**Background**

A university rehabilitation laboratory fits trial users with forearm sockets that read muscle signals and choose a grasp. It needs a motor-driven prosthetic right hand of adult size, which its own workshop can build and repair. Trials need about twenty hands a year.

**Goals**

- Bend where a natural hand bends, with each digit moving on its own. Pinch, power grasp, key pinch and pointing are needed.
- Carry 0.5 kg in a power grasp, or 0.1 kg on each digit.
- Make a full fist from straight fingers within 1.5 s, empty, and swing the thumb across the palm within 2.5 s.
- Keep the thumb's swing where it is with the power off.
- Survive a snag, and let a helper open the hand when the battery is flat.
- Report each digit's position, also after a snag, and the contact force at each fingertip.
- Let one digit be exchanged without soldering.

**Constraints**

- Length from the wrist rim to the middle fingertip: at most 240 mm. Palm width without the thumb: at most 100 mm.
- Mass without socket and battery: at most 500 g.
- Loads: 15 N bending a straight fingertip back, and 20 N pushing the thumb's pad toward the back of the hand.
- Supply: a two-cell pack in the socket, 7.4 V, at most 5 A. Commands come over a two-wire serial link.
- Mount: the socket ends in a 36 mm round spigot with four M3 radial threads, 90 degrees apart, 5 mm above the hand's lower rim.
- Use: dry rooms, about 300 grasps a day.
- Cost: parts and outside work for one hand at most 2,500 euros, at twenty a year. Processes and suppliers are open.

---

**What a fingertip asks of the hand**

A natural hand's joints come to fifteen: three in each finger, two in the thumb, and the thumb's swing. A finger pad sits 75 mm from its knuckle, so 0.1 kg there makes 0.074 N m about it. The 15 N that bends a straight finger back makes 1.1 N m. No small motor should hold that, so it must land on a solid stop. The thumb's pad, with the thumb straight, is about 70 mm from the swing axis, so 20 N makes 1.4 N m there.

**Finding room for six drives**

Each digit moves alone and the thumb also swings, which takes six motors. A motor inside each finger would avoid tendons. But a 12 mm gearmotor with encoder is 27.7 mm long, and its clutch and drum add 17.4 mm. That makes 45 mm, against a 31 mm proximal link. Stretching the hand evenly to the full 240 mm brings the link only to 35 mm.

So the drives go into the palm. Laid along it, each would need a bevel gear or a pulley to turn the pull. Laid across it, a drum faces its finger and the tendon runs straight. The five tendon drives lie across the palm, two of them flat so that they fit over the worm. Palm and knuckles are 88.5 mm wide.

**Closing three joints with one cord**

A 380:1 motor gives about 0.1 N m. On a 3.5 mm drum with 0.6 mm cord the pull is 0.1 / 0.00205 = 49 N, or about 43 N after bearing friction. At a 7.6 mm arm, less 10% at the guide dowels, the coupled finger gets 0.29 N m. As its outer joints bend along, a straight finger's pad moves as if on a 107 mm arm, so 0.1 kg takes 0.105 N m of that.

A tendon alone lets a loaded finger buckle, one joint folding while another opens. A flat steel coupler therefore runs through each proximal and middle link and forms a crossed four-bar. The knuckle's 90 degrees then bring 90 at the middle joint and 70 at the end joint. One torsion spring at the knuckle opens the whole digit. A second, opening tendon would save the spring's 45 N mm when closed, but would need its own lane through every joint.

At the 86 N peak, a drum 14.4 mm out from the gearbox would stress the 3 mm motor shaft to 86 × 14.4 / 2.65 = 470 MPa. So each spool runs in a bronze block, the keeper, which takes the pull. Its 5.6 mm bore leaves room for one layer of cord, so slack turns cannot cross.

**Snags and flat batteries**

The gearbox bears 0.25 N m and the current limit allows 0.2. Between them sits a slip clutch set to 0.22 N m: a bronze plate pressed between a hub and a keyed washer by a disc spring. A shear pin would protect the gears too, but would end the session, and a helper could not open the hand.

**A thumb that swings and stays put**

Driving the swing straight from a gearmotor fails, since 1.4 N m is over five times what its gearbox bears. A worm stage of 24:1 solves load and holding together. Its lead angle is atan(0.8 / 9.6) = 4.8 degrees, so it holds while friction in the mesh stays above about 0.08. A 150:1 motor at 200 rpm under load swings the thumb at 200 × 6 / 24 = 50 degrees a second.

The wheel is clamped on its shaft and slips at 1.5 N m. One carrier holds the bushes of both worm and thumb shaft, and one jig reams all four seats, so the 14.43 mm centre distance does not depend on two prints meeting. A block on the carrier stops the swivel at -2 and 98 degrees.

**Nylon for shape, metal where things run**

There are 18 kinds of plastic piece. At even 2,000 euros a mould they would cost 36,000 euros, against 50,000 for a year's hands. Milled aluminium weighs about 2.7 times as much for the same shape. Sintered PA12 needs no tools, and the cost aim settles it. All four fingers share their links for the same reason.

Printed holes are not good enough for bearings, so pin bores are reamed. Stainless pins of 4 mm are pressed into the tongue and run in the fork. Finger links are printed lying down, so that bending runs along the layers. Couplers and crank plates are laser-cut from spring strip; hubs, spools and shafts are turned. Only the rubber pads are moulded, in two small press moulds.

The palm is two shells. The back shell keeps all the knuckle lugs and the whole collar, because a split collar would put the socket's load on a seam. The collar's 36.4 mm bore takes the spigot, and steel sleeves take the clamping of the M3 screws.

**Knowing where the digits are**

Motor encoders lose the digit's angle when a clutch slips. Position sensors on eleven joints give it again; the couplers tie the other three knuckles to their middle joints. The thumb's swing has only its encoder, and finds zero at its stop. A force sensor lies under each pad.

One board under the raised cover reads them and limits the motors: 5 × 0.68 + 0.75 = 4.15 A.

**Leads, assembly and taking a finger off**

Ribbons cross each joint behind its hub, away from the tendon, with slack there or below the knuckle. Each finger's plug passes a 7.6 by 3.2 mm slot under its knuckle, so the finger comes off with its lead. The thumb's tendon passes round the swing shaft, and its spool takes in the slack that the swing frees.

Digits are built from the tip down. The fingers are pinned in the order middle, ring, little, index, as each pin passes over the next, lower knuckle. The index pin goes in from the thumb's side. Then come the carrier with the thumb, the remaining drives with their tendons, clamp, board, front shell and cover.

To exchange a finger, cover and front come off, the tendon is untied and the plug pulled. A screw in the pin's end draws it out, once the neighbouring finger is out of its line.

**Against the brief**

The model below still lacks the turned thumb pad and the swing's angle sensor; both must be in before it is released.

- Length: met, 214 mm. Palm width: met, 88.5 mm.
- Mass: estimated at 380 g, perhaps 430 g with all the clutch parts; under 500 g either way, to be weighed.
- Fist: 29 mm of tendon at 22.3 mm/s takes 1.3 s at the motor's unloaded speed; to be tested against the spring and on a low battery. Thumb swing: met, 96 / 50 = 1.9 s.
- Payload: met at the motors' rated current. Less 0.02 N m for the spring, four straight fingers press with 4 × 0.27 / 0.107 = 10 N, and with friction of 0.3 on both sides of the object they hold 6 N against 4.9 N.
- 15 N on a straight fingertip: the tongue's heel stands on the fork's floor. I estimate 16 MPa in the knuckle tongue, the weakest section, against 48 MPa for the nylon; to be tested.
- 20 N on the thumb: 1.4 N m against 1.5 N m of slip, only 7% apart. The clutch needs a torque gauge, and its hold and the links' strength are to be tested.
- Supply: met, 4.3 A with 0.15 A for the logic. Commands: met, on two poles of the four-pole M12 plug in the wrist. Mount: met, with 36.4 mm over the 36 mm spigot and four M3 screw holes, 90 degrees apart and 5 mm above the rim.
- Natural joints: met, all fifteen bend. Separate digits, power grasp and pointing: met. Key pinch: missed. The thumb's pad reaches the index finger's side, but stands about 42 degrees askew to it, past the same 33-degree limit as in the pinch below, so its hold has to be worked out with the pad's new angle. Pinch: missed, as the pads are about 42 degrees off facing each other. Gripped at the pads' middles with friction of 0.3, an object stays put only up to 2 × atan 0.3 = 33 degrees. So the thumb's pad and its sensor's seat must be turned toward the index pad, by an angle to be worked out together with the key pinch, which uses the same pad, and both pinches then tested.
- Thumb held without power: to be tested with the chosen grease. Until that test is passed, the controller must drive the swing back whenever its encoder shows it creeping in a grasp. The model's notes still turn that motor off at a standstill, and with the power off only friction holds.
- Snags and opening by hand: the clutches provide for both; the opening force is to be tested.
- Force signals: met. Position: met for the bend of every digit, also after a snag; missed for the thumb's swing, which must find its stop again once its clutch has slipped. The swing shaft needs an angle sensor with a digital output, as the other sensors fill the board's sixteen analogue inputs; its room in the palm has to be worked out. Exchange without soldering: met.
- Dry rooms: met, without seals. 300 grasps a day: wear of nylon bores and tendon is to be tested.
- Cost: not shown. Printed nylon, shared finger links and catalogue gearmotors serve it, but parts and outside work have to be priced at twenty hands a year against the 2,500 euros.

One weak spot that I accept: a straight finger presses with only about 2.5 N, because six larger motors do not fit. The others stay open. Holding a grasp on reduced current would rely on gear friction, and is to be tested. Since a grasp that creeps open can drop a hot drink, the controller must hold each digit at its motor's rated 0.38 A until that test is passed, where the model's notes still say 0.2 A; the motors' heat and the drain on the pack have to be worked out. Spool travel is not proportional to joint angle, so the controller must follow the position sensors. Only the nip under each sensor board keeps a ribbon's pull off the solder, and that printed gap needs gauging.

design.py (build123d, millimetres) builds the pieces and their assembly, and ends with product, the parts list, where each made piece names the folder of its shop programs. Part 1 of 4:

FILE: design.py
"""A printed myoelectric right hand. Fifteen joints, six gearmotors; one tendon pulls each digit through a slip clutch, and steel links couple its joints.

z runs from the collar's rim to the fingertips, +x toward the little finger, +y out of the palm.
"""

import math
from collections import namedtuple
from functools import cache

from build123d import *


PLAY = 0.3  # between printed faces that move past each other
FIT = 0.1  # a side, round what is slipped or glued into a printed pocket
LEAD_IN = 0.3
FAR = 60  # reach of a cut that runs right through
SEAM_W, SEAM_DEPTH = 0.5, 0.3  # the fine grooves between the panels of the skin

# ---- Joints. Origin: the pin's middle; x along the pin, z toward the tip; a link folds toward +y. Seen from the side, angles count from +y toward +z.
Joint = namedtuple("Joint", "cheek eye travel relief rest", defaults=[0])  # fork's height, tongue's radius; its bend when closed, the angle up to which the tongue's palm side is cut back, its bend when open
KNUCKLE = Joint(cheek=8, eye=5.5, travel=90, relief=65)
MIDDLE_JOINT = KNUCKLE._replace(cheek=3.8, eye=5)
END_JOINT = Joint(cheek=5.2, eye=5, travel=70, relief=50)
THUMB_KNUCKLE = Joint(cheek=7, eye=5.5, travel=60, relief=75)
THUMB_END_JOINT = Joint(cheek=7, eye=5, travel=90, relief=50, rest=20)
TONGUE, TONGUE_BEVEL = 8, (-4.6, 15)  # its width; the y at which its back starts to narrow, and the angle
TONGUE_HUB, HUB_COLLAR, RELIEF_R, RELIEF_FROM = 6, 7.8, 7, -110  # a knuckle's hub has a collar between coupler and spring
SLOT = TONGUE + 2 * PLAY
LEDGE_X, LEDGE_Y = (-SLOT / 2, 0.3), (1.4, 5.4)  # in an end joint's fork: the stop that the tongue's relief meets at full travel
PIN_D, PIN_FROM, PIN_HEAD_D, PIN_HEAD, KNUCKLE_PIN_HEAD = 4, -7.4, 4.6, 3.2, 2.3  # its head bears on the tongue, and runs in the fork
PIN_FLAT, PIN_FLAT_LENGTH = 3.5, 2  # the 4 mm D shaft of an 11 x 12 rotary position sensor
PIN_KNURL, PULL_D, PULL_DEPTH = (-0.8, 3.4), 2, 3  # a knurl holds it in the tongue, and a screw in its end draws it out
PIN_SLOT, PIN_SLOT_DEPTH = 1, 0.6  # by which the press holds the flat at the sensor's zero
INDEX_JOURNAL, INDEX_BORE_END = 3.2, 10.4  # the index knuckle's pin goes in from the thumb's side, up to this step; the reamer's run-out
RUNNING_FIT, PRESS_BORE, REAMED, BORE_LEAD_IN = 0.03, 3.94, 0.01, 0.15  # free in the fork, tight in the tongue; the reamer is so much larger than the printed bore
BOSS_D, BOSS_TOP_D = 7.4, 6.4
MIDDLE_BOSS, END_BOSS = 8.8, 7.7
COIL, WIRE, TURNS, SPRING_GAP, SPRING_LEGS, PRELOAD = 3.7, 0.7, 6.25, 0.02, (3.8, 7.6), 65  # a knuckle's return spring: mean radius; legs in the tongue and the fork
SPRING_FLOOR, ARBOR_END = 1, 6.7  # it winds on the tongue's hub, which reaches into a channel in the fork
SENSOR_W, SENSOR_FOOT, SENSOR_T, SENSOR_ROTOR = 11, 6.5, 2.1, 6.4
BOX_HALF, BOX_TOP, BOX_FOOT, BOX_RAMP = 6.4, 6.6, 10.6, 2
BOX_IN, BOX_FLOOR, BOX_OUT = -4.9, -5.7, -8.6

# ---- Sensor board: the lid of each box, with the sensor and the ribbons' pads on its inner face
SENSOR_BOARD_T, SENSOR_BOARD_FOOT = 0.8, 9.7
PAD_Z, PAD_PITCH, PADS_IN, PADS_OUT = -7.4, 0.85, -3.4, 0.4  # one row: the middles of four pads from the tip's side, and of five toward the palm
GRIP_RIB, GRIP_GAP = (-8.8, -8.1), 0.3  # the board squeezes the ribbons on this rib, so that no pull reaches the solder
LID_SCREW, LID_BOSS_D, LID_SCREW_D, LID_SCREW_LENGTH, LID_SCREW_HEAD, LID_PILOT_D = (3.9, -8.2), 3, 1.6, 4, (2.8, 0.5), 1.25

# ---- Couplings. A coupler runs through a link, from a crank that stands still at its near joint to the heel of the next link
Coupling = namedtuple("Coupling", "crank heel knees slit")  # radius and angle of its two pins; its knees, along and across; the slit's corners
PROXIMAL_COUPLING = Coupling((5.2, -50), (5, -130), ((5, 1.4), (26.8, -1)), ((2.3, 0), (9, 0), (9, 8.6), (5.9, 8.6), (-0.7, 26.2), (-6.5, 26.2)))
MIDDLE_COUPLING = Coupling((5.2, -50), (5.5, -127), ((5, 2.5), (15.7, -0.1)), ((2.6, 0), (9, 0), (9, 9.8), (4.9, 9.8), (-1.7, 16.4), (-7.3, 14.4), (-4.6, 10)))
THUMB_COUPLING = Coupling((5.5, -10), (4.8, -110), (), ((2.8, 0), (8.4, 0), (0, 20.2), (-5.4, 20.2)))
COUPLER_X, COUPLER_T, COUPLER_W, COUPLER_EYE, COUPLER_HOLE, SHEET_FILLET = -2.4, 1, 2.6, 3.8, 2.03, 1
SLIT = (COUPLER_X - PLAY, COUPLER_X + COUPLER_T + PLAY)
CRANK_X, CRANK_T, CRANK_RING, CRANK_EYE, CRANK_HOLE, CRANK_TAIL, CRANK_FOOT = -4.1, 1.5, 5.9, 4.2, 1.98, (-0.6, 2.4), -10  # a plate on the joint's pin, with its tail in the fork's floor
TAIL_GRIP, MORTISE_END = 0.04, -13  # the mortise is broached so much a side tighter than the tail
CRANK_ROOM, LINK_PIN_D, LINK_PIN, SHORT_LINK_PIN, HEEL_PIN_HOLE, HEEL_BOSS = 5.5, 2, 6, 4, 1.95, 4.2

# ---- A tendon runs in an open groove on the palm side, under steel dowels that stand at y, z
TENDON_X, GROOVE_W, GROOVE_ROOM = 1, 1.4, 1.8  # its lane; the groove's width, and how far its floor lies behind the lowest dowel
DOWEL_D, DOWEL_LENGTH, DOWEL_X, DOWEL_BOSS = 1.5, 5, -1.1, 3.6
PALM_DOWEL, PROXIMAL_DOWELS, MIDDLE_DOWELS = (5.7, -8.4), ((5.7, 8.6), (5, 21.5)), ((4.4, 9.8),)
THUMB_BASE_DOWEL, THUMB_DOWELS = (6.7, -9.5), ((6.8, 9.4), (6.9, 14.8))

# ---- The leads cross each joint behind its hub, in a pocket with room for their slack
LEAD_DUCT, LEAD_POCKET = (3.1, 1.2, 2.2), (2.2, 5.6, 70)  # outer joints: the duct's x, y and width; the pocket's floor, radius and upper angle
TRUNK_DUCT, TRUNK_POCKET = (-3.1, -3.6, 2.6), (-2.1, 6.4, 130)  # the same at a knuckle
LEAD_POCKET_END, LEAD_GATE = 260, ((-4.5, 0), (-7, -3))  # a pocket's lower angle; y and z of the way out of it, through the tongue's heel
BOX_MOUTH, BRANCH_D = (-6.4, -3.6, -9.8), 2  # where the leads leave a sensor's box
BRANCH_END, MIDDLE_ROOM, END_DUCT_TOP = (0.8, -5.6, 7), ((-0.2, 4.2), (-6, 1.8), (6.4, 10.6)), (-2.5, 10)  # in the middle link they cross behind the coupler; y and z in the end link
PLUG_WAY, PLUG_WAY_AT = (7.6, 3.2), (-0.5, -4.2)  # a digit's plug passes this slot in its knuckle, so that it comes off with its lead
SMALL_PLUG_WAY = 4.4

# ---- Fingers: the knuckle's place, its fan about y and its lean toward the palm.
# A skin: its axis (y at the pin, lean), then rows of z and radius.
FINGERS = {"index": ((-24.5, 0.5, 127), -9, 1), "middle": ((-3, 0, 132.5), -1, 3), "ring": ((17.5, 1, 121), 5, 2), "little": ((37, 2.5, 103), 13.5, 4)}
PROXIMAL, MIDDLE, END_JOINT_Y = 31, 19.5, -1.5
PROXIMAL_SKIN = ((-1, 0), ((-6, 8.4), (10.3, 8.6), (35, 7.8)))
PROXIMAL_ROOM, ROOM_D, ROOM_Y, ROOM_WINDOW = (11.5, 19.5), 11, -1, 4.4  # for a loop of the leads
PROXIMAL_WINDOW_AT = (-1, 15.5)  # x and z of the room's window
MIDDLE_SKIN = ((-0.9, -2.5), ((-6, 7.9), (10, 7.6), (26, 7.1)))
END_SKIN = ((-0.6, -3), ((-6, 7.3), (5.5, 7.1), (13, 6.9)))
TIP_AT, TIP_LEAN = (0, -1.2, 12), 3
TIP_SKIN = ((0, 0), ((0, 6.9), (5, 6.6), (12.5, 6)))
NAIL, NAIL_SIDE = (8, -5.4, 9, 7), -3.5  # where it starts, its crown's y there, its radius, its lean; the y of its side walls
PROXIMAL_SEAM, MIDDLE_SEAM, TIP_SEAM = 10.8, 10.2, 4.6  # z of the seam round each
END_SEAM_X, TIP_SEAM_Y = 1.5, -2.2  # the seams up an end link's back and over a fingertip's crown
KNOT_WINDOW, KNOT_WINDOW_TURN = 4.2, 62
KNOT_ROOM = ((-1.4, 2.6), (2.2, 5.5), 4.6)  # x, y and depth
ANCHOR_D, ANCHOR_LENGTH, ANCHOR_AT = 1.5, 8, (-3.9, 3.7, -2.6)  # the dowel that the tendon is tied to
TENON = ((-3.6, 0.4), (-3, 2), 5.5)  # x, y and height
TIP_SCREW_Z, TIP_SCREW_SEAT = 3, 4.4

# ---- Grip pads. Each is the pulp of its tip, up to the crown, and lies on a force sensor
Pad = namedtuple("Pad", "at roll slope skew foot crown")  # the sensor's middle; how far it faces toward +x and toward the tip, and its tail turns off the screw; the z at which the pad begins, and its thickness
TIP_PAD, THUMB_PAD = Pad((0, 2.3, 12.6), 0, 30, 0, 1, 4.6), Pad((1.2, 1.4, 13.4), 22, 38, 0, 5.3, 3.3)
PAD_PROUD, PUCK_D, PUCK_H, ANVIL_T = 0.8, 4.5, 0.3, 2  # the puck bears on the sensor's 5.6 mm active area alone
FORCE_D, FORCE_T, FORCE_W, FORCE_LENGTH = 7.6, 0.3, 6.3, 15.8  # FSR 400 Short: its head, and its tail's width
FORCE_BEND_AT, FORCE_BEND = 4.3, 26  # the tail follows the tip's taper
FORCE_TAIL = FORCE_LENGTH - FORCE_D / 2 - FORCE_BEND_AT
TAB_POCKET, TIP_LEAD, TIP_LEAD_D = (5, 2.6, 1.2), Vector(2.2, 2.2, -1), 1.6  # behind the tail's solder tabs, and where their lead leaves the tip

# ---- Thumb. Rows: z, half width, half depth, the centre's x and y, slope of the section.
THUMB_AT, THUMB_TURNS = (-60.5, 0, 73), (-177, 67.5, 144)
THUMB_MIDDLE, THUMB_BASE_MOUTH, THUMB_MIDDLE_MOUTH = 25, 13, 10.5
THUMB_KNUCKLE_POSE, THUMB_END_POSE = 12, 33
THUMB_DOME_ROWS = ((-21, 15, 15.4, -2.4, -4, 0.25), (-15.5, 15.8, 15.9, -1, -2.2, 0.25), (-10, 15.2, 15, 0, -0.6, 0.25))
THUMB_BASE_ROWS = (THUMB_DOME_ROWS[-1], (-2, 12.4, 12.3, 0, 0, 0.13), (7.5, 10.7, 10.7, 0, 0, 0))
THUMB_MIDDLE_SKIN = ((0.3, 0), ((-16, 14.5), (7.3, 11.7), (16, 10.1), (33, 9)))
THUMB_HEEL = (-6.5, -14)  # the middle link's long stop: its front face and its end
HEEL_EYE, HEEL_EYE_D, HEEL_HOLE_D = (-11.8, -9.9), 8, 2.5
THUMB_TAB = ((6.5, 7.4), (12.3, 6.2), (12.6, 8.6), (9, 10.5))
THUMB_END_SKIN = ((1.2, 0), ((-6, 10), (13, 9.2)))
THUMB_TIP_AT = (0, -1.2, 12)
THUMB_TIP_ROWS = ((0, 9.2, 9.2, 0, 2.4, 0), (6, 8.3, 8, 0, 1.1, 0), (12.5, 7, 6.3, 0, -0.8, 0))
THUMB_CAP_ROWS = (THUMB_TIP_ROWS[-1], (16, 5.8, 4.9, 0, -2.3, 0), (19, 4, 3.2, 0, -4, 0), (20.5, 2.2, 1.7, 0, -5.1, 0))
THUMB_NAIL = (6.5, -6.1, 14, -2)
THUMB_BASE_SEAM, THUMB_MIDDLE_SEAM, THUMB_TIP_SEAM = ((0.9, -9.6), (0.2, 8)), ((-4, 15.6), (-1.6, 12), (-0.9, 7.6)), 3.4  # y and z of the seams along the links' sides; z of the tip's band
THUMB_TIP_PANEL, THUMB_END_SEAM, THUMB_END_PANELS = ((-3.4, 0), (-3.4, 6.5), (0, 6.5), (0.4, 4.4)), 8.4, (2.7, 4.6)  # y and z beside the nail; z of the end link's band, and y of the seams across it
THUMB_ROOM, THUMB_LEAD_ROOM = (9.5, 15.5), ((-6.2, 2), (-4.6, -1.8), -7.6)  # for loops of the leads: z in the middle link; x, y and top of the pocket under the knuckle
THUMB_ROOM_WINDOW_AT = (DOWEL_X - ROOM_WINDOW / 2, 12)  # x and z: beside the dowels, so that each has a seat on both sides of the tendon
THUMB_ROOM_SLOT = (10, 15)  # z between which the tendon's groove is open into the room
SWIVEL_ROWS = ((-38, 8, 8, -3, 3.5, 0.25), (-28, 13, 13.6, -3, -2, 0.25), (-21, 14.4, 14.8, -2.4, -4, 0.25))
SWIVEL_TENON, SWIVEL_SCREWS, SWIVEL_SCREW_SEAT = ((-9, 5), (-5, 8), -12.8), ((-2.2, -16), (4.5, -15.8)), -12
SWIVEL_INSERT_DEPTH, TENON_NOTCH = 6, 2.5  # the rear insert's hole runs on into the plug's way, which is open through the tenon's side at its mouth
TENDON_WAY, TENDON_WALL = (2.4, 4), 1  # through the swivel: its diameters at the thumb and at the shaft, and the least wall round it

# ---- Opposition. Origin: the middle of the thumb's shaft
SWIVEL_AT, SWIVEL_LEAN = (-19, 7.5, 65), 19  # it leans toward the thumb, which turns as it swings, until its pad closes on the fingers' pads
OPPOSITION, OPPOSITION_STOPS = 96, (-2, 98)  # degrees
HUB_R, HUB_FOOT_R, HUB_GAP, NECK = 8.5, 7, (-5, 6), ((-15, -4.5), (-6, 6.5), (-10, 12))  # tendon and lead pass the shaft in the hub's gap
ARMS, ARM_R, SPINE = (-14, 17), 6.5, ((-6.5, 11), (-17.7, -2))  # the carrier's frame round the hub: z of its arms' inner faces; x and y of its back
POCKET_Z, POCKET_LIP, POCKET_WALL, POCKET_FLARE = (-14, 23), -9, 2, 10  # the palm's pocket for the swivel
POCKET_WALL_END = -1.5  # the pocket's wall ends bluntly here, beside the axis of the middle finger's drive
STOP_Z, STOP_R, STOP_BLOCK = 11.5, 5.5, (-100, -70)  # a block under the upper arm stands in a notch of the hub: foot, inner radius and angles
LEAD_MOUTH, LEAD_NOTCH, TENDON_SLOT = (-4.5, -3.8, 1), (0, -1), (-7, 1)  # where the lead leaves the neck; x and z of the corner of its way past the spine; z of the tendon's way
THUMB_LEAD_X = -2  # where the lead leaves the thumb's base
THUMB_SHAFT_D, SHAFT_PLAY, CROSS_PIN_D, SWIVEL_PIN_Z = 6, 0.04, 2, 8.6
Bush = namedtuple("Bush", "bore d length flange")  # pressed into the carrier, whose four seats are reamed in one jig
THUMB_BUSH, WORM_BUSH, FLANGE_T, BUSH_GRIP = Bush(THUMB_SHAFT_D, 8, 5.5, 10), Bush(5, 7, 3.5, 9), 1, 0.06
SHIM_T, END_PLAY = 0.3, 0.05  # each shim is picked to leave this play, with the wheel's throat on the worm
MODULE, WHEEL_TEETH, WHEEL_FACE, WHEEL_D, WHEEL_BORE, BACKLASH = 0.8, 24, 6, 21.3, 8, 0.04
WORM_PITCH_D, WORM_GAP, WORM_Z, WORM_TURN = 9.6, 0.03, -30, 13  # the gap is on the centre distance; the turn swings the motor's tail toward the palm's front
WORM_FROM, WORM_HUB_D, WORM_THREAD, WORM_SCREW_Z = 4.8, 10, (9.6, 19.6), 7.2  # along the motor's shaft, from its gearbox
AXLE_FROM, AXLE_BORE, FAR_CHEEK = 1, 10.4, 5
WORM_BOX, WORM_TUNNEL = ((-5.5, 7), 8), 11  # x and half width of the frame round the worm; how far the gearbox's sleeve reaches
SHAFT_HEAD, WHEEL_WASHER, WHEEL_FLAT, WHEEL_SPRING, WHEEL_NUT = (15.5, 1.5), (16, 1), 3.3, (16, 8.2, 0.8, 1.2, 0.9), (8, 1, 13, 4)  # its slip clutch; springs and nuts as for the spools

# ---- Palm. Rows: z, x from and to, y from and to, widest y, fullness of back and front, slope of the section.
PALM_ROWS = (
    (21.5, -25, 25, -25, 25, 0, 2, 2, 0),
    (26, -24, 24, -24.5, 24, 0, 2, 2, 0),
    (31, -25.7, 25.5, -24.2, 23.5, 0.5, 2.1, 2.1, 0),
    (37, -30.5, 30, -23.6, 23, 1.5, 2.2, 2.2, 0),
    (44, -35.5, 36, -22.8, 22.5, 2.5, 2.3, 2.4, 0),
    (52, -38.5, 41.3, -22, 22.5, 3.5, 2.4, 2.6, 0.02),
    (62, -40, 44.5, -21, 22, 4, 2.5, 2.8, 0.06),
    (76, -40.5, 45.3, -19.5, 21, 4, 2.7, 2.8, 0.13),
    (88, -40.5, 45.5, -17.8, 20, 3.5, 3, 2.8, 0.2),
    (96, -36.3, 45.5, -16.3, 18.8, 3, 3.3, 2.8, 0.24),
    (104, -32.8, 45.5, -14.7, 17.3, 2.5, 3.7, 2.9, 0.26),
    (112, -32, 45.3, -13, 15.5, 2, 4, 3, 0.26),
    (119, -32.3, 45, -11.3, 13.5, 1.5, 4.5, 3, 0.26),
    (131, -32.3, 45, -10, 10.5, 1, 4.5, 3, 0.26),
)
PALM_WALL, SPLIT = 2.6, SWIVEL_AT[1]  # the two shells part through the thumb's shaft
PARTING_HALF, PARTING_FRONT, PARTING_FOOT, PARTING_JOINED = 10.2, KNUCKLE.cheek + 1, -10.8, -12  # the parting steps round each knuckle; the middle finger's step runs on into the index's
GRIP_RIBS, RIB_XS, RIB_ZS, RIB_T = 13, range(-8, 40, 11), (44, 66, 87), 2  # they stiffen the front where a grasp presses on it: their crests' y
RIDGE_AT, RIDGE_SLOPE, RIDGE_SECTION = 114, 0.28, (4.7, 6.3)
RIDGE = ((-20.5, -8.3), (0, -9.8), (20, -8.6), (34, -6.2))  # x and y of its middle
LUG_OUT, LUG_BACK, LUG_BEVEL, KNUCKLE_WALL = 9.4, -9.4, 2, 4.2
STEPS = {"index": (-30, 9.1, -11), "middle": (-14, 14, -19), "ring": (-9.1, 17, -13), "little": (-9.1, 30, -10)}  # each finger's step: from x, to x, foot of its lugs
INDEX_RIB, INDEX_RIB_Z = (6.5, 8), (-10, 1.5)  # y and z of the rib that stiffens the lug behind the index knuckle's sensor
PALM_SEAMS = (((2.8, 119), (2.6, 116.8), (1, 112), (2.8, 107), (2, 102), (0.7, 96.5), (0.4, 86)), ((22.4, 113.5), (19.6, 106.8)),  # x and z: over the ridge to the cover,
              ((-25, 116.5), (-19.4, 113.8), (-19, 110), (-19.9, 105), (-18, 98), (-19.8, 88)), ((-19.3, 112.8), (-27, 113.8)), ((-19.6, 107), (-28, 107.3)), ((-20, 87), (-33, 87.5)),  # the panel on the thumb's side,
              ((-1.5, 23), (-1.5, 28)))  # and from the bead up to the cover
LUG_SEAMS = (((4, 0), (10, 0)), ((4, -7), (10, -7)), ((-10, -4), (-4, -4)), ((-3.8, -5.8), (-1, -10.4)))  # x and z, on the back of the middle finger's lugs
COLLAR_D, COLLAR_H, COLLAR_BORE = 46, 20.5, 36.4  # the bore takes the socket's 36 mm spigot with 0.2 a side
BEAD_D, BEAD_H = 51, 2
COLLAR_HOLE_Z, COLLAR_HOLE_D, COLLAR_SINK_D, COLLAR_SINK = 5, 3.2, 5.8, 1.5  # four M3 screws into the socket
SLEEVE_D, SLEEVE_HEAD, SLEEVE_GRIP = 4.8, (5.6, 1), 0.06  # each screw clamps a steel sleeve to the spigot, and the nylon bears on the sleeve's outside

# ---- Raised cover. Rows: height, top face, fall of its shoulders, knee and foot on the thumb's side and on the other, flatness of that flank.
COVER_AT, COVER_TILT, COVER_YAW = (3.2, 0, 58.7), 5.5, 4
COVER_FLAT, COVER_WAIST, COVER_WALL, COVER_GAP = (-12.7, 7), -16, 2, 0.2
COVER_ROWS = (
    (30.6, -22.5, 0, -22.5, -24.5, 16, 18, 0),
    (29.5, -26, 0, -23.2, -25.8, 17.2, 22, 0),
    (27.3, -28.4, 0, -23.5, -26.6, 17.5, 25, 0),
    (24, -29.9, 0, -23.5, -27, 17.5, 26.6, 0),
    (19.5, -31.3, 0, -23.5, -27, 17.5, 28.4, 0.3),
    (14, -32.9, 0, -23.5, -27, 17.5, 31.2, 0.6),
    (10.5, -34, 0, -23.5, -27, 17.5, 29.8, 0.5),
    (6, -34.7, 0, -23.5, -27, 17.5, 27.4, 0.2),
    (-6.5, -36.7, 0, -23.5, -27.3, 17.5, 27.4, 0.2),
    (-13, -36.7, 1, -23.5, -27.2, 17.5, 27.8, 0.2),
    (-19.5, -36.7, 4, -22.5, -25.6, 17, 25.8, 0.2),
    (-25.5, -36.5, 8.5, -19, -21.7, 15, 20.5, 0.2),
    (-29.5, -33, 8.5, -16.5, -18, 12.5, 16, 0.2),
    (-33.5, -24.5, 4, -14, -15, 9, 11, 0.2),
)
COVER_LAND = ((15, 40), (-11.4, 0), (20, 48))  # x, y and z of what its lower corner gives up, so that its rim ends in a land and no feather edge
COVER_CREASES = (3, 6, 7, 8)  # the rows at which its facets meet
COVER_SEAMS = (((-25, 24.6), (28, 24.6)), ((-22.5, 11), (18.3, 11), (25.4, 24.6)), ((18.3, 9), (29, 6.5)), ((-26, -5.5), (18.3, -5.5), (29, -7.5)), ((-22.5, 29.3), (18.3, 29.3)),  # its panels: across,
               ((-22.5, 29.3), (-22.5, -12)), ((18.3, 30.4), (18.3, -14), (19.5, -25)), ((-11.6, -5.5), (-11.6, -27)), ((7.9, -5.5), (7.9, -27)), ((-11.6, -24), (7.9, -24)))  # down its two knees, and the one by the wrist

# ---- Cap screws. All are M2 but the tips' M1.6, and all go into heat-set inserts
INSERT_HOLE, INSERT_LENGTH = {1.6: 2.6, 2: 3}, 3
SCREW_HOLE, SCREW_SINK, POST_D, PILOT_D, PILOT_H = 2.4, 4.4, 6.4, 4.8, 0.8
Pilot = namedtuple("Pilot", "d play slide", defaults=[0])  # a spigot round a screw: its room a side, and how much longer its recess is along x
CLOSE_PILOT, FREE_PILOT, PILOT_SLIDE = Pilot(PILOT_D, FIT), Pilot(PILOT_D - 0.4, PLAY), 0.5
SHELL_SCREWS = ((-30.6, 103), (24.7, 106), (40.3, 86), (16, 25.5), (-26.5, 39.5))  # x and z
SHELL_PILOTS = (CLOSE_PILOT, FREE_PILOT, Pilot(FREE_PILOT.d, FIT, PILOT_SLIDE), FREE_PILOT, FREE_PILOT)  # one locates the front, and one in a slot clocks it
SHELL_SCREW_SEAT, SINK_WINDOW = SPLIT + 2.2, 3.2  # the second screw's counterbore is open so wide toward the little finger's step
EAR_AT, EAR_TURN = (32, -15.3, 69.8), 22  # the pad under the cover's ear
COVER_SCREWS, COVER_PAD, COVER_LUG = ((-18.9, 79.5), (-20.1, 67.5)), -19, 2  # in the two notches of the cover's thumb side
BULKHEAD = (19.5, 22.5)
CONNECTOR_AT, CONNECTOR_D = (-2, -3), 12  # M12 panel plug

# ---- Tendon drives. Each drum lies at x, y, z. Its motor's shaft points along +x or -x, and is yawed so that the tail dips under the tendons that cross it
Seat = namedtuple("Seat", "drum way yaw opens flat")  # it opens toward +y or -y; a flat one lies on its motor's broad side, under a strap of its own
SEATS = {"index": Seat((-21.5, 0, 103.3), -1, 5, 1, False), "middle": Seat((-1, 5.5, 63.5), -1, 0, 1, True), "ring": Seat((21, 1.5, 90.5), 1, 6, 1, False),
         "little": Seat((34, 3, 77.3), 1, 6, 1, False), "thumb": Seat((-13.8, -6.3, 60), -1, 0, -1, True)}
MOTOR_W, MOTOR_H, GEARBOX, MOTOR_CAN, ENCODER, ENCODER_LEAD = 12, 10, 9, 15, 3.7, 6.6  # the N20 gear motor's sizes
MOTOR_PLUG_WAY = (7.8, 3.4)  # the little finger's motor lies in a closed pocket, whose floor its JST SH plug passes beside the board's post
MOTOR_SHAFT_D, MOTOR_SHAFT, MOTOR_FLAT, MOTOR_BOSS, MOTOR_RPM = 3, 10, 1, 4, 104  # unloaded, on 7.4 V
CRADLE, CRADLE_WALL, CRADLE_RIM, GEARBOX_WALL, MOTOR_FLOAT = 4, 1.8, 4, 0.7, 0.25  # a gearbox floats, so that it lines up on what it drives
SET_SCREW_D, SET_SCREW_LENGTH = 2.5, 4
CLUTCH_D, CLUTCH_HUB, CLUTCH_SCREW_Z, STEM_FLAT, STEM_END = 10, (0.9, 4.7), 2.8, 2.1, 9.8  # along the motor's shaft, from its gearbox
CLUTCH_PLATE_T, CLUTCH_WASHER_T, DOG_W, DOG_PLAY = 1, 0.5, 3, 0.2
CLUTCH_SPRING, CLUTCH_NUT = (10, 5.2, 0.4, 0.7, 0.5), (5, 0.5, 8, 2.5)  # outside, bore, thickness, free and set height; thread, pitch, across flats and height
SPOOL_D, CUP_D, CUP, CUP_FLOOR, JOURNAL_D, JOURNAL_PLAY, DRUM_D, DRUM, SPOOL_END = 12.4, 10.4, (4.2, 10.3), 1, 5.6, 0.04, 3.5, (12.9, 15.9), 17.4
TENDON_HOLE, KNOT_POCKET = (1, 15.3), (2, 2.8)  # diameter and z; diameter and depth
KEEPER_W, KEEPER_LENGTH, KEEPER_WINDOW, KEEPER_WINDOW_AT, THUMB_WINDOW = 8, 6, 3, 1.9, 2.5  # the thumb's tendon leaves steeply, by a window in the middle of the far face
TENDON_D, LEAD_D, RIBBON_T = 0.6, 0.4, 0.8
CARRIER_BACK, CARRIER_FOOT, CARRIER_TOP, CLAMP_Y, CLAMP_T, CLAMP_BAR, CLAMP_PEG = -8.5, -1, 2.5, 7.6, 2.2, 6, 4
CARRIER_OUTLINE = ((6.5, 28.5), (13.5, 28.5), (13.5, 36), (17, 41), (17, 52), (26, 55.5), (26, 69.5), (39.5, 70.5), (39.5, 82), (33, 83), (33, 91.4), (24, 96), (6, 96), (6, 110), (-3, 110),
                   (-4.5, 118.8), (-10.5, 118.8), (-12.5, 111), (-26.5, 111), (-26.5, 98), (-29.7, 96), (-29.7, 89), (-24, 86), (-9, 50), (-9, 44), (4, 42), (6.5, 36))
CARRIER_SCREWS = ((-7.5, 115.8), (29.5, 88.4), (-26.5, 93.5), (10, 31.5))  # all but the last hold the clamp too
CARRIER_PILOTS = (CLOSE_PILOT, *2 * [CLOSE_PILOT._replace(slide=PILOT_SLIDE)], FREE_PILOT)  # the top one locates; the two beside it lie in slots across the tendons' pull
CARRIER_POST_D, CARRIER_PILOT, BRACKET, BRACKET_REACH = 7.4, 2.5, (5, 8), (8, 8, 0, -10)  # the pilots and brackets take the tendons' pull, not the screws
CARRIER_NOTCHES = (((-24, 0), (-20, -6.4), (107.5, 120)), ((-16, 0), (-20, -5), (110, 120)), ((30.8, 40), (-20, -3), (76, 92)), ((-22.5, -5), (-20, 0), (85.3, 95.7)), ((18, 30), (-20, 0.2), (50, 57)),  # for the leads,
                   ((4.4, 10), (-20, 20), (108, 115)), ((22, 30), (-20, 20), (94.2, 100)), ((-4.2, 0), (-20, CARRIER_FOOT), (111.2, 120)), ((10, 20), (-20, CARRIER_FOOT), (20, 35)),  # for its way into the palm,
                   ((1.8, 12.7), (-3, 1), (60.5, 66.2)), ((-3.6, 0.9), (1, 2.6), (42, 46)),  # where the two flat drives lie back to back, over the worm,
                   ((-20, 0), (-20, CARRIER_FOOT), (113.5, 120)), ((26, 40), (-20, CARRIER_FOOT), (86, 97)), ((-40, -22), (-20, CARRIER_FOOT), (86.5, 98)), ((4.5, 20), (-20, CARRIER_FOOT), (20, 33.7)))  # and beside the four seats
STRAP_T, STRAP_HALF, STRAP_SCREW, STRAP_SEAT = 1.8, 7.8, (9.8, -3), 5  # its screw lies beside the gearbox

# ---- Controller board, with its sockets' x, y and turn
BOARD_AT, BOARD_SIZE, BOARD_T, BOARD_CORNER = (4, -15.5, 58), (42, 48), 1.6, 7
BOARD_SCREWS = ((-10.5, 13), (10.5, 13), (-10.5, -12.5), (10.5, -12.5))
BOARD_WINDOW = (23.3, -27.5, 26.8)
WINDOW_LAND = ((22, 30), (-FAR, -12.8), (30, 39))  # x, y and z of what its rim gives up at the lower corner, under the cover, so that it ends in a land
SENSOR_SOCKETS = {"index": (-15, 20, 180), "middle": (-5, 20, 180), "ring": (5, 20, 180), "little": (15, 20, 180), "thumb": (-17, 12, -90)}
MOTOR_SOCKETS = {"index": (17, 11.5, 90), "opposition": (17, 1, 90), "middle": (17, -9.5, 90), "ring": (-17, 0, -90), "little": (-17, -10.5, -90), "thumb": (9.7, -20, 0)}
KNUCKLE_SOCKET, SUPPLY_SOCKET = (-10.6, 5.6, 180), (-5, -20, 0)
SOCKET_H, SUPPLY_SOCKET_H = 6, 8
SENSOR_WAYS, MOTOR_WAYS, KNUCKLE_WAYS = 5, 6, 3  # each pin-out has a plug of its own size

# ---- Wiring: the points that each run passes in the palm
LOOP, KNUCKLE_LOOP, SUPPLY_LOOP, ARCH, SUPPLY_T = 5.3, 19.7, 6.4, 2.4, 1  # across and over the turn round the board's edge into a plug
THUMB_LOOP = ((-1.6, -8.4), (0.9, -9), (0.9, -11.4), (-2, -11.4))  # x and z, under its knuckle
SENSOR_RUNS = {  # each begins with a loop, of which its knuckle or the thumb's opposition takes 4 to 8 mm
    "index": ((-23, -3.2, 114.6), (-18, -1.6, 114.4), (-15.6, -3.5, 113.4), (-17.6, -6, 112.6), (-19, -7.6, 110.6), (-19, -9.4, 105), (-18, -10.4, 98), (-14, -12, 91), (-10, -13.4, 87)),
    "middle": ((-3, -3.6, 120.6), (1, -0.6, 119.6), (3.6, -2.4, 117.6), (1, -4.8, 115.6), (-1.5, -7, 112.6), (-2, -10, 108), (-1, -12, 99), (1, -12.6, 91)),
    "ring": ((13, -3.2, 109.8), (9.5, -1.6, 110.2), (7.6, -3.6, 110.4), (9, -6.6, 109.8), (10, -9.4, 107.6), (10.5, -11, 102), (11, -11.8, 95), (11, -12.6, 89)),
    "little": ((34.6, -2, 91), (37.6, -1.4, 90.4), (38.6, -4.4, 91), (35.6, -6, 90), (34.6, -6.6, 86), (33, -9.6, 82.5), (29.5, -11.6, 81.5), (25.5, -12.4, 82)),
    "thumb": ((-22.6, -1.6, 65), (-23.4, -3.6, 66.6), (-24.6, -3.4, 71.6), (-25.4, -5.4, 73.6), (-24, -7.4, 71), (-22.4, -8, 66.6), (-20.6, -10.6, 66), (-18, -11.4, 70)),
}
KNUCKLE_RUN = ((-26, -4.4, 114.6), (-23.4, -6, 113), (-22, -7.8, 110), (-21.6, -9.4, 104), (-19.6, -11.6, 97), (-12, -13.6, 91), (-6, -14, 87.6))
MOTOR_RUNS = {
    "index": ((19, -10.8, 100), (22.5, -11.6, 90.5), (27.5, -12.5, 80), (27, -12, 72)),
    "opposition": ((31, -7, 51), (28, -11, 53.6), (26.2, -14, 56.4)),
    "middle": ((37.6, -3.6, 62), (34, -8, 56), (28.5, -10.6, 50.5), (25.6, -13.6, 47.4)),
    "ring": ((-17, -10.6, 87), (-16, -11.4, 77), (-17.8, -12.2, 69.5), (-18.2, -12.8, 63)),
    "little": ((-6, -10.4, 77.5), (-11, -11.2, 74), (-12.4, -14.3, 69), (-14, -14.5, 57), (-17.6, -14.4, 51.6)),
    "thumb": ((24.4, -13, 56.5), (21, -12.5, 47), (17.5, -12, 37), (13.5, -13, 33.5)),
}
SUPPLY_RUN = ((-2.2, -5, 28), (-2.8, -11, 28.4), (-3.3, -15, 30.4))


# ---------------------------------------------------------------- places

def finger_frames(name):
    """A finger's three pins."""
    at, fan, lean = FINGERS[name]
    knuckle = Pos(at) * Rot(0, fan, 0) * Rot(-lean, 0, 0)
    return knuckle, knuckle * PROXIMAL_END, knuckle * PROXIMAL_END * MIDDLE_END


PROXIMAL_END, MIDDLE_END, THUMB_MIDDLE_END = Pos(0, 0, PROXIMAL), Pos(0, END_JOINT_Y, MIDDLE), Pos(0, 0, THUMB_MIDDLE)
KNUCKLES = {name: finger_frames(name)[0] for name in FINGERS}
THUMB_BASE_FRAME = Pos(THUMB_AT) * Rot(0, 0, THUMB_TURNS[0]) * Rot(0, THUMB_TURNS[1], 0) * Rot(0, 0, THUMB_TURNS[2])
THUMB_MIDDLE_FRAME = THUMB_BASE_FRAME * Rot(-THUMB_KNUCKLE_POSE, 0, 0)
THUMB_END_FRAME = THUMB_MIDDLE_FRAME * THUMB_MIDDLE_END * Rot(-THUMB_END_POSE, 0, 0)
COVER_FRAME = Pos(COVER_AT) * Rot(0, COVER_TILT, 0) * Rot(0, 0, COVER_YAW)
TIP_FRAME, THUMB_TIP_FRAME = Pos(TIP_AT) * Rot(-TIP_LEAN, 0, 0), Pos(THUMB_TIP_AT)
CAP_AT = (0, 0, TIP_SKIN[1][-1][0])
SPANS = {PROXIMAL_COUPLING: PROXIMAL_END, MIDDLE_COUPLING: MIDDLE_END, THUMB_COUPLING: THUMB_BASE_FRAME.inverse() * THUMB_END_FRAME}  # from a coupler's crank to its heel
ON_DOWEL, ON_DRUM, ON_SHAFT = ((d + TENDON_D) / 2 for d in (DOWEL_D, DRUM_D, THUMB_SHAFT_D))
BOARD_FRAME = Pos(BOARD_AT) * Rot(0, COVER_TILT, 0) * Rot(90, 0, 0)
HERE, EAR = Location(), Pos(EAR_AT) * Rot(0, 0, EAR_TURN)
COLLAR_HOLES = [Rot(0, 0, turn) * Location(Plane((0, COLLAR_D / 2 - COLLAR_SINK, COLLAR_HOLE_Z), z_dir=(0, -1, 0))) for turn in range(0, 360, 90)]  # under a screw's head, z inward
SLEEVE_LENGTH = (COLLAR_D - COLLAR_BORE) / 2 - COLLAR_SINK

SWIVEL_FRAME = Pos(SWIVEL_AT) * Rot(0, -SWIVEL_LEAN, 0)
ON_SWIVEL = SWIVEL_FRAME.inverse() * THUMB_BASE_FRAME  # the thumb's base, seen from its swivel
HUB_Z = ARMS[0] + FLANGE_T + SHIM_T, ARMS[1] - FLANGE_T - SHIM_T - END_PLAY
FRAME_Z = ARMS[0] - THUMB_BUSH.length, ARMS[1] + THUMB_BUSH.length
THUMB_TENDON_EXIT = (ON_SWIVEL * Pos(TENDON_X, THUMB_BASE_DOWEL[0] - ON_DOWEL, THUMB_BASE_DOWEL[1])).position
THUMB_LEAD_EXIT = (ON_SWIVEL * Pos(THUMB_LEAD_X, TRUNK_DUCT[1], SWIVEL_TENON[2] + 1)).position
TENDON_MOUTH = Vector(0, ON_SHAFT, HUB_GAP[1] - 2.5)

WHEEL_PITCH_D = MODULE * WHEEL_TEETH
WORM_D, WORM_LEAD, WORM_CENTRES = WORM_PITCH_D + 2 * MODULE, math.pi * MODULE, (WHEEL_PITCH_D + WORM_PITCH_D) / 2 + WORM_GAP
WORM_ROOT_D, WORM_LEAD_ANGLE = WORM_PITCH_D - 2.5 * MODULE, math.degrees(math.atan(MODULE / WORM_PITCH_D))
WHEEL_TWIST = math.degrees(WHEEL_FACE * math.tan(math.radians(WORM_LEAD_ANGLE)) / (WHEEL_PITCH_D / 2))
WHEEL_Z, WORM_MIDDLE = WORM_Z - WHEEL_FACE / 2, sum(WORM_THREAD) / 2
CHEEKS = WORM_FROM - FLANGE_T, WORM_THREAD[1] + SHIM_T + END_PLAY + FLANGE_T  # their inner faces
AXLE_END = CHEEKS[1] + WORM_BUSH.length
SHAFT_FROM, SHAFT_SHOULDER = WHEEL_Z - SHAFT_HEAD[1], FRAME_Z[0] - 1
DRUM_MIDDLE, CUP_END, DOG_END, MOTOR_END = sum(DRUM) / 2, CUP[1] + CUP_FLOOR, CLUTCH_HUB[1] + CLUTCH_PLATE_T, -GEARBOX - MOTOR_CAN


def seat_frame(seat):
    """On a gearbox's face: z along its shaft, x out of its pocket."""
    along, ahead = polar(1, seat.yaw)
    shaft = Vector(seat.way * along, ahead, 0)
    return Location(Plane(Vector(seat.drum) - shaft * DRUM_MIDDLE, x_dir=Vector(-seat.way * ahead, along, 0) * seat.opens, z_dir=shaft))


def keeper_frame(name):
    """In a drum's middle: x the way that the tendon leaves, y toward the side that it leaves from. The spool winds in about z."""
    out = Plane(SEAT_FRAMES[name]).x_dir
    leaves, side = (Vector(0, 0, 1), out) if name in FINGERS else (-out, Vector(0, 0, -1))
    return Location(Plane(SEATS[name].drum, x_dir=leaves, z_dir=leaves.cross(side)))


def polar(radius, angle):
    return radius * math.cos(math.radians(angle)), radius * math.sin(math.radians(angle))


SEAT_FRAMES = {name: seat_frame(seat) for name, seat in SEATS.items()}
KEEPERS = {name: keeper_frame(name) for name in SEATS}
STRAPS = {name: SEAT_FRAMES[name] for name, seat in SEATS.items() if seat.flat}
CLAMPED = [at for name, at in SEAT_FRAMES.items() if name not in STRAPS]
WORM_FRAME = SWIVEL_FRAME * Rot(0, 0, WORM_TURN) * Location(Plane((WORM_MIDDLE, -WORM_CENTRES, WORM_Z), x_dir=(0, 1, 0), z_dir=(-1, 0, 0)))  # as a seat's, with x toward the wheel
MOTORS = {name: at * Rot(0, 0, 90 * SEATS[name].flat) for name, at in SEAT_FRAMES.items()} | {"opposition": WORM_FRAME}
THUMB_BUSHES = [SWIVEL_FRAME * Location(Plane((0, 0, z), z_dir=(0, 0, way))) for z, way in zip(ARMS, (-1, 1))]
WORM_BUSHES = [WORM_FRAME * Location(Plane((0, 0, z), z_dir=(0, 0, way))) for z, way in zip(CHEEKS, (-1, 1))]


# ---------------------------------------------------------------- tool bodies and sketches

def rod(d, a, b):
    """A round bar from point a to point b."""
    a, b = Vector(a), Vector(b)
    return Solid.make_cylinder(d / 2, (b - a).length, Plane(a, z_dir=b - a))


def block(xs, ys, zs):
    """A box between pairs of x, y and z."""
    low, high = Vector(min(xs), min(ys), min(zs)), Vector(max(xs), max(ys), max(zs))
    return Solid.make_box(*(high - low), Plane(low))


def taper(d0, d1, a, b):
    """A cone from point a to point b."""
    a, b = Vector(a), Vector(b)
    return Solid.make_cone(d0 / 2, d1 / 2, (b - a).length, Plane(a, z_dir=b - a))


def bore(d, a, b, lead=LEAD_IN):
    """A hole from its mouth a to b, with a lead-in."""
    a, b = Vector(a), Vector(b)
    return rod(d, a, b).fuse(taper(d + 2 * lead, d, a, a + (b - a).normalized() * lead))


def along_x(d, at, x0, x1):
    """A pin or a hole beside a joint's pin, at y and z."""
    return rod(d, (x0, *at), (x1, *at))


def along_z(d, z0, z1):
    return rod(d, (0, 0, z0), (0, 0, z1))


def plug_way(a, b, wide, size=PLUG_WAY):
    """A slot from point a to point b, which lies with its width along wide as nearly as it can."""
    a, run, wide = Vector(a), Vector(b) - Vector(a), Vector(wide)
    with BuildSketch(Plane(a, x_dir=wide - wide.project_to_line(run), z_dir=run)) as section:
        RectangleRounded(*size, 0.6)
    return Solid.extrude(section.sketch.face(), run)


def sector(r0, r1, a0, a1):
    """A part of a ring, between two radii and two angles."""
    with BuildSketch() as ring:
        with BuildLine():
            inner, outer = CenterArc((0, 0), r0, a0, a1 - a0), CenterArc((0, 0), r1, a0, a1 - a0)
            Line(inner @ 0, outer @ 0)
            Line(inner @ 1, outer @ 1)
        make_face()
    return ring.sketch


def bars(paths, width):
    """Round-ended strips along paths of points."""
    with BuildSketch() as strips:
        for path in paths:
            for a, b in zip(map(Vector, path), map(Vector, path[1:])):
                with Locations((a + b) / 2):
                    SlotCenterToCenter((b - a).length, width, rotation=math.degrees(math.atan2(b.Y - a.Y, b.X - a.X)))
    return strips.sketch


def polygon(*corners):
    with BuildSketch() as outline:
        Polygon(*corners, align=None)
    return outline.sketch


def seams(paths, plane, *cores):
    """Fine grooves in all that lies before a plane, along paths that are drawn on it and down to the cores."""
    with BuildPart() as grooves:
        extrude(plane * bars(paths, SEAM_W), FAR, dir=plane.z_dir)
        cut(*cores)
    return grooves.part


def ring_seam(z, core, at=HERE):
    return (at * block((-FAR, FAR), (-FAR, FAR), (z - SEAM_W / 2, z + SEAM_W / 2))).cut(core)


def ring_groove(skin, z):
    """A V-shaped seam round a turned link."""
    (y, lean), rows = skin
    (z0, r0), (z1, r1) = next(pair for pair in zip(rows, rows[1:]) if pair[1][0] >= z)
    with BuildPart() as groove:
        with BuildSketch(Plane.YZ):
            with Locations((r0 + (r1 - r0) * (z - z0) / (z1 - z0), z)):
                Rectangle(SEAM_W, SEAM_W, rotation=45)
        revolve(axis=Axis.Z)
    return Pos(0, y, 0) * Rot(-lean, 0, 0) * groove.part


def lead_in(at, ys):
    """A chamfer for an edge that runs along y, through the place at."""
    return at * Rot(0, 45, 0) * block((-LEAD_IN, LEAD_IN), ys, (-LEAD_IN, LEAD_IN))


def turned_skin(skin, less=0.0):
    """A round link's skin, or the core that lies so far under it."""
    (y, lean), rows = skin
    points = [(less - radius, z) for z, radius in rows]
    with BuildPart() as body:
        with BuildSketch(Plane.YZ):
            with BuildLine():
                Polyline(*points, (0, rows[-1][0]), (0, rows[0][0]), close=True)
            make_face()
        revolve(axis=Axis.Z)
    return Pos(0, y, 0) * Rot(-lean, 0, 0) * body.part


def lofted_skin(rows, less=0.0):
    """An oval link's skin, or the core that lies so far under it."""
    sections = []
    for z, width, depth, x, y, slope in rows:
        width, depth = width - less, depth - less
        points = [Vector(x + width * math.sin(t), y - depth * math.cos(t), z - slope * depth * math.cos(t)) for t in (math.tau * k / 12 for k in range(12))]
        sections.append(Wire([Edge.make_spline(points, periodic=True, parameters=list(range(13)))]))
    return Solid.make_loft(sections)


def across(sketch, x0, x1, at=HERE):
    """A side view (y, z) of a joint, drawn out along its pin from x0 to x1."""
    return at * Solid.extrude(Plane.YZ.offset(x0) * sketch.face(), (x1 - x0, 0, 0))


def above_cheeks(joint):
    """What a fork gives up: flat on the back, round over the pin, mitred on the palm side."""
    h, mitre = joint.cheek, math.tan(math.radians(joint.travel - 45))
    with BuildSketch() as side:
        with BuildLine():
            Polyline((h, 0), (h, -h * mitre - PLAY), (FAR, -FAR * mitre - PLAY), (FAR, FAR), (-FAR, FAR), (-FAR, h), (0, h))
            RadiusArc((0, h), (h, 0), h)
        make_face()
    return side.sketch


def above_floor(joint, heel=None):
    """A fork's slot. Its floor is the stop for the tongue's heel."""
    floor = -joint.eye - PLAY
    back = [(-14, floor)] if heel is None else [(-FAR, heel[1] - 0.5), (heel[0] + PLAY, heel[1] - 0.5), (heel[0] + PLAY, floor)]
    with BuildSketch() as side:
        Polygon(*back, (joint.eye, floor), (18, -18 - PLAY), (18, 14), (back[0][0], 14), align=None)
    return side.sketch

def below_shoulders(joint):
    """What a link gives up on both sides of its tongue."""
    h = joint.cheek + PLAY
    with BuildSketch() as side:
        Polygon((-FAR, -FAR), (FAR, -FAR), (FAR, FAR + PLAY), (joint.cheek, h), (-FAR, h), align=None)
    return side.sketch


def below_tongue(joint, heel=None):
    """What a tongue gives up round its eye; the heel behind the pin is left to meet the slot's floor."""
    e = joint.eye
    back = [(-FAR, -e - PLAY)] if heel is None else [(-FAR, heel[1] + 4), (heel[0] - 7.5, heel[1] + 4), (heel[0] - 5, heel[1]), (heel[0] - 2, heel[1]), (heel[0], heel[1] + 2), (heel[0], -e - PLAY)]
    with BuildSketch() as side:
        with BuildLine():
            Polyline((e, 0), (e, e + PLAY), (FAR, FAR + PLAY), (FAR, -FAR), (-FAR, -FAR), *back, (-2, -e - PLAY), (0, -e))
            RadiusArc((0, -e), (e, 0), -e)
        make_face()
    return side.sketch


def relief(joint):
    """What a tongue gives up on its palm side, for the crank and the tendon."""
    y, z = polar(RELIEF_R, joint.relief)
    return polygon((0, 0), polar(12, RELIEF_FROM), (20, -12), (20, z), (y, z))


def spring_pocket():
    """Room for the coil round the tongue's hub. The upper leg bears on the back wall."""
    back, top = COIL + WIRE / 2, SPRING_LEGS[0] + PLAY
    with BuildSketch() as side:
        Circle(back + 0.2)
        Polygon((-back, top), (-back, 0), (0, 0), (0, top), align=None)
    return side.sketch


def spring_channel():
    """In a knuckle's cheek, open above and toward the palm. The lower leg is in view as it slides onto the floor."""
    back = COIL + WIRE / 2
    with BuildSketch() as side:
        with BuildLine():
            Polyline((0, -back), (18, -back), (18, 14), (-back - 0.2, 14), (-back - 0.2, 0))
            RadiusArc((-back - 0.2, 0), (0, -back), -back - 0.2)
        make_face()
    return side.sketch


def sensor_outline(half, top, foot):
    """A sensor, its pocket or its box from the side: round toward the palm at the top."""
    with BuildSketch() as side:
        Polygon((-half, -foot), (half, -foot), (half, top), (-half, top), align=None)
        fillet(side.vertices().group_by(Axis.Y)[-1].sort_by(Axis.X)[-1], half - 0.2)
        fillet(side.vertices().group_by(Axis.Y)[-1].sort_by(Axis.X)[0], 0.8)
    return side.sketch


def nail(z, y, radius, lean):
    """The recess for a nail."""
    with BuildPart() as tool:
        add(block((-radius, radius), (y - 6, y + radius / 2), (z, z + 16)))
        cut(Pos(0, y, z) * Rot(-lean, 0, 0) * rod(2 * radius, (0, radius, -5), (0, radius, FAR)))
    return tool.part


def pad_frame(pad):
    """Under a force sensor's middle: z out of the finger, y toward the sensor's tail."""
    return Pos(pad.at) * Rot(0, 0, -pad.roll) * Rot(pad.slope - 90, 0, 0) * Rot(0, 0, pad.skew)


ON_TAIL = Pos(0, FORCE_BEND_AT, 0) * Rot(-FORCE_BEND, 0, 0)
TABS = ON_TAIL * Pos(0, FORCE_TAIL - TAB_POCKET[1] / 2, -TAB_POCKET[2] / 2)


def above_seat(height=0.0, reach=30):
    """All that lies so high over a force sensor's seat, or higher."""
    knee = Vector(FORCE_BEND_AT + height * math.tan(math.radians(FORCE_BEND / 2)), height)
    end = knee + polar(reach, -FORCE_BEND)
    return across(polygon((-reach, height), knee, end, (end.X, reach), (-reach, reach)), -reach, reach)


def above_foot(pad):
    return block((-FAR, FAR), (-FAR, FAR), (pad.foot, FAR))


def force_sensor_room(more, height, tail=FORCE_TAIL):
    """A force sensor on its seat, with so much room round it."""
    with BuildPart() as room:
        with BuildSketch(Plane.XY.offset(-10)):
            Circle(FORCE_D / 2 + more)
            Rectangle(FORCE_W + 2 * more, 20, align=(Align.CENTER, Align.MIN))
        extrude(amount=12)
        add(above_seat(), mode=Mode.INTERSECT)
        cut(above_seat(height, 25), ON_TAIL * block((-10, 10), (tail + more, 30), (-10, 10)))
    return room.part


# ---------------------------------------------------------------- features that all joints share

def cut(*tools):
    add(tools, mode=Mode.SUBTRACT)


def shape_tongue(joint, heel=None):
    """The near end of a link, about the origin."""
    cut(across(below_tongue(joint, heel), -FAR, FAR))
    cut(across(below_shoulders(joint), TONGUE / 2, FAR), across(below_shoulders(joint), -FAR, -TONGUE / 2))
    if joint.cheek < BOX_TOP:  # clear of the sensor box's corners
        cut(rod(2 * (math.hypot(BOX_HALF, BOX_TOP) + 0.1), (BOX_IN + PLAY, 0, 0), (-FAR, 0, 0)) & block((-FAR, 0), (-FAR, FAR), (-FAR, BOX_TOP + 2 * PLAY)))
    if heel is None:  # a bevel down each edge of the tongue's back
        cut(*(Pos(side * TONGUE / 2, TONGUE_BEVEL[0]) * Rot(0, 0, -side * TONGUE_BEVEL[1]) * block((0, side * 3), (-8, 0), (-20, joint.cheek + PLAY)) for side in (-1, 1)))
    cut(across(relief(joint), -TONGUE / 2, TONGUE / 2))


def add_hub(end):
    """Round the pin, in the middle of a tongue's pockets."""
    hub = along_x(TONGUE_HUB, (0, 0), -TONGUE / 2, end)
    add(hub.chamfer(LEAD_IN, None, hub.edges().sort_by(Axis.X)[-1:]) if end > TONGUE / 2 else hub)
    cut(bore(PRESS_BORE, (end, 0, 0), (-TONGUE / 2, 0, 0), BORE_LEAD_IN))


def cut_lead_pocket(radius, top, xs):
    """Behind a tongue's hub, from an angle down to its heel."""
    cut(across(sector(PIN_D / 2 - 0.5, radius, top, LEAD_POCKET_END), *xs), block(xs, *LEAD_GATE))


def shape_knuckle_tongue(joint, heel=None):
    """With the return spring on one side and the leads on the other."""
    (x, y, width), (floor, radius, top) = TRUNK_DUCT, TRUNK_POCKET
    shape_tongue(joint, heel)
    cut(across(spring_pocket(), SPRING_FLOOR, TONGUE / 2))
    cut_lead_pocket(radius, top, (-TONGUE / 2, floor))
    cut(rod(width, (x, y, 2.4), (x, y, PROXIMAL_ROOM[0] + 1.5)))
    add(along_x(HUB_COLLAR, (0, 0), SLIT[1], SPRING_FLOOR))
    add_hub(ARBOR_END)


def shape_outer_tongue(joint, coupling, duct_top):
    """Its heel is a clevis for the coupler that turns it. The leads' duct runs on from over the hub, up to a y and z."""
    (x, y, width), (floor, radius, top), heel = LEAD_DUCT, LEAD_POCKET, polar(*coupling.heel)
    shape_tongue(joint)
    add(along_x(HEEL_BOSS, heel, -TONGUE / 2, floor))
    cut_lead_pocket(radius, top, (floor, TONGUE / 2))
    cut(rod(width, (x, y, 3), (x, *duct_top)))
    add_hub(TONGUE / 2)
    cut(across(bars([(Vector(heel) - (0, 6), heel, Vector(heel) + (8, 0))], COUPLER_EYE + 0.8), *SLIT), along_x(TONGUE_HUB + 0.5, (0, 0), *SLIT))
    cut(along_x(HEEL_PIN_HOLE, heel, -TONGUE / 2, TONGUE / 2))


def cut_coupler_way(joint, coupling):
    """A recess for the crank plate in the tongue's side, and the slit through the link."""
    radius, angle = coupling.crank
    floor = CRANK_X + CRANK_T + PLAY
    cut(along_x(CRANK_RING + 2 * PLAY, (0, 0), -TONGUE / 2, floor))
    cut(across(bars([((0, 0), polar(radius, angle + joint.travel))], CRANK_ROOM), CRANK_X - 2 * PLAY, floor))
    cut(across(polygon(*coupling.slit), *SLIT), across(relief(joint), *SLIT))


def tendon_groove(floor, z0, z1):
    return block((TENDON_X - GROOVE_W / 2, TENDON_X + GROOVE_W / 2), (floor, 20), (z0, z1))


def shape_tendon_way(dowels, length, side):
    """The groove along a link, and its dowels' seats, which open toward +x or -x."""
    ends = DOWEL_X, DOWEL_X + DOWEL_LENGTH
    add([along_x(DOWEL_BOSS, at, *ends) for at in dowels])
    cut(*(along_x(DOWEL_D + 2 * FIT, at, ends[side < 0], 20 * side) for at in dowels))
    cut(tendon_groove(min(y for y, _ in dowels) - GROOVE_ROOM, TONGUE_HUB / 2, length))


def room_mouth(top):
    return Vector(TRUNK_DUCT[0] + 0.5, TRUNK_DUCT[1] + 0.3, top - 2.5)


def cut_lead_room(z0, z1, window, at):
    """The leads change sides here, behind the coupler, and go to the next joint's sensor. Powder leaves by the window"""
    room = rod(ROOM_D, (0, ROOM_Y, z0), (0, ROOM_Y, z1))
    cut(room.fillet(2, room.edges().filter_by(GeomType.CIRCLE)))
    cut(Pos(window[0], 0, window[1]) * Solid.extrude(Plane.XZ * bars([((0, -1), (0, 1))], ROOM_WINDOW).face(), (0, 20, 0)))
    x, y, width = LEAD_DUCT
    cut(rod(width, (x, y, z1 - 2), (x, y, at.position.Z)))
    cut(rod(TRUNK_DUCT[2], (at * Pos(BOX_MOUTH)).position, room_mouth(z1)))


def add_sensor_box(at):
    """The square housing on the thumb's side of a fork, ramped into the link below."""
    add(across(sensor_outline(BOX_HALF, BOX_TOP, BOX_FOOT), BOX_OUT, BOX_IN, at))
    foot, toe = block((BOX_OUT, BOX_IN), (-BOX_HALF, BOX_HALF), (-BOX_FOOT, 0)), block((-5, -3), (-4, 2), (-BOX_FOOT - BOX_RAMP, 0))
    add(at * Solid.make_loft([solid.faces().sort_by(Axis.Z)[0].outer_wire() for solid in (foot, toe)], ruled=True))


def sensor_pocket(more=FIT):
    half = SENSOR_W / 2 + more
    return sensor_outline(half, half, SENSOR_BOARD_FOOT + more)


def add_board_seat(at):
    """In a sensor's pocket: the boss for the board's screw, and the rib that grips the ribbons."""
    face, wall = BOX_OUT + SENSOR_BOARD_T, SENSOR_W / 2 + 2 * FIT
    add(at * along_x(LID_BOSS_D, LID_SCREW, face, BOX_FLOOR))
    add(at * block((face, BOX_FLOOR), (LID_SCREW[0] - LID_BOSS_D / 3, wall), (LID_SCREW[1], -SENSOR_BOARD_FOOT - 2 * FIT)))
    add(at * block((face + GRIP_GAP, BOX_FLOOR), (-wall, wall), GRIP_RIB))
    cut_lid_pilot(at)


def cut_lid_pilot(at):
    cut(at * along_x(LID_PILOT_D, LID_SCREW, BOX_OUT, BOX_OUT + LID_SCREW_LENGTH + 0.6))


def cut_slot(joint, at, heel=None):
    cut(across(above_floor(joint, heel), -SLOT / 2, SLOT / 2, at))
    cut(*(lead_in(at * Pos(side * SLOT / 2, 0, joint.cheek), (-12, 3)) for side in (-1, 1)))


def cut_pin_bores(at, mouth, head=PIN_HEAD_D):
    cut(at * bore(head + RUNNING_FIT, (mouth, 0, 0), (0, 0, 0), BORE_LEAD_IN), at * along_x(PIN_D + RUNNING_FIT, (0, 0), -LUG_OUT - 0.5, -1))


def shape_fork(joint, at, mouth, boss=False, heel=None):
    """The far end of a link."""
    cut(across(above_cheeks(joint), -FAR, FAR, at))
    if boss:
        add(at * Solid.make_cone(BOSS_D / 2, BOSS_TOP_D / 2, 3, Plane.YZ.offset(mouth - 3)))
    add_sensor_box(at)
    cut_slot(joint, at, heel)
    cut_pin_bores(at, mouth)
    cut(across(sensor_pocket(), -20, BOX_FLOOR, at))


def cut_crank_seat(coupling, at):
    """In a fork's floor: the mortise for the crank plate's tail, and room for the two eyes."""
    crank = Vector(polar(*coupling.crank))
    cut(at * block((CRANK_X - FIT, CRANK_X + CRANK_T + FIT), (CRANK_TAIL[0] + TAIL_GRIP, CRANK_TAIL[1] - TAIL_GRIP), (MORTISE_END, 0)))
    cut(across(bars([(crank - (2, 0), crank + (6, 0))], CRANK_ROOM), -SLOT / 2, SLIT[1], at))


def cut_heel_room(coupling, at, bent=0):
    """In a fork's floor: room for the heel's boss to swing. Its pin goes in through the floor of the sensor's pocket."""
    (radius, angle), r = coupling.heel, HEEL_BOSS / 2 + PLAY
    cut(across(sector(radius - r, radius + r, -180, angle), -SLOT / 2, LEAD_POCKET[0] + PLAY, at))
    cut(at * along_x(2 * r, polar(radius, angle), -SLOT / 2, LEAD_POCKET[0] + PLAY))
    cut(at * along_x(LINK_PIN_D + 2 * FIT, polar(radius, angle - bent), BOX_FLOOR, -SLOT / 2))
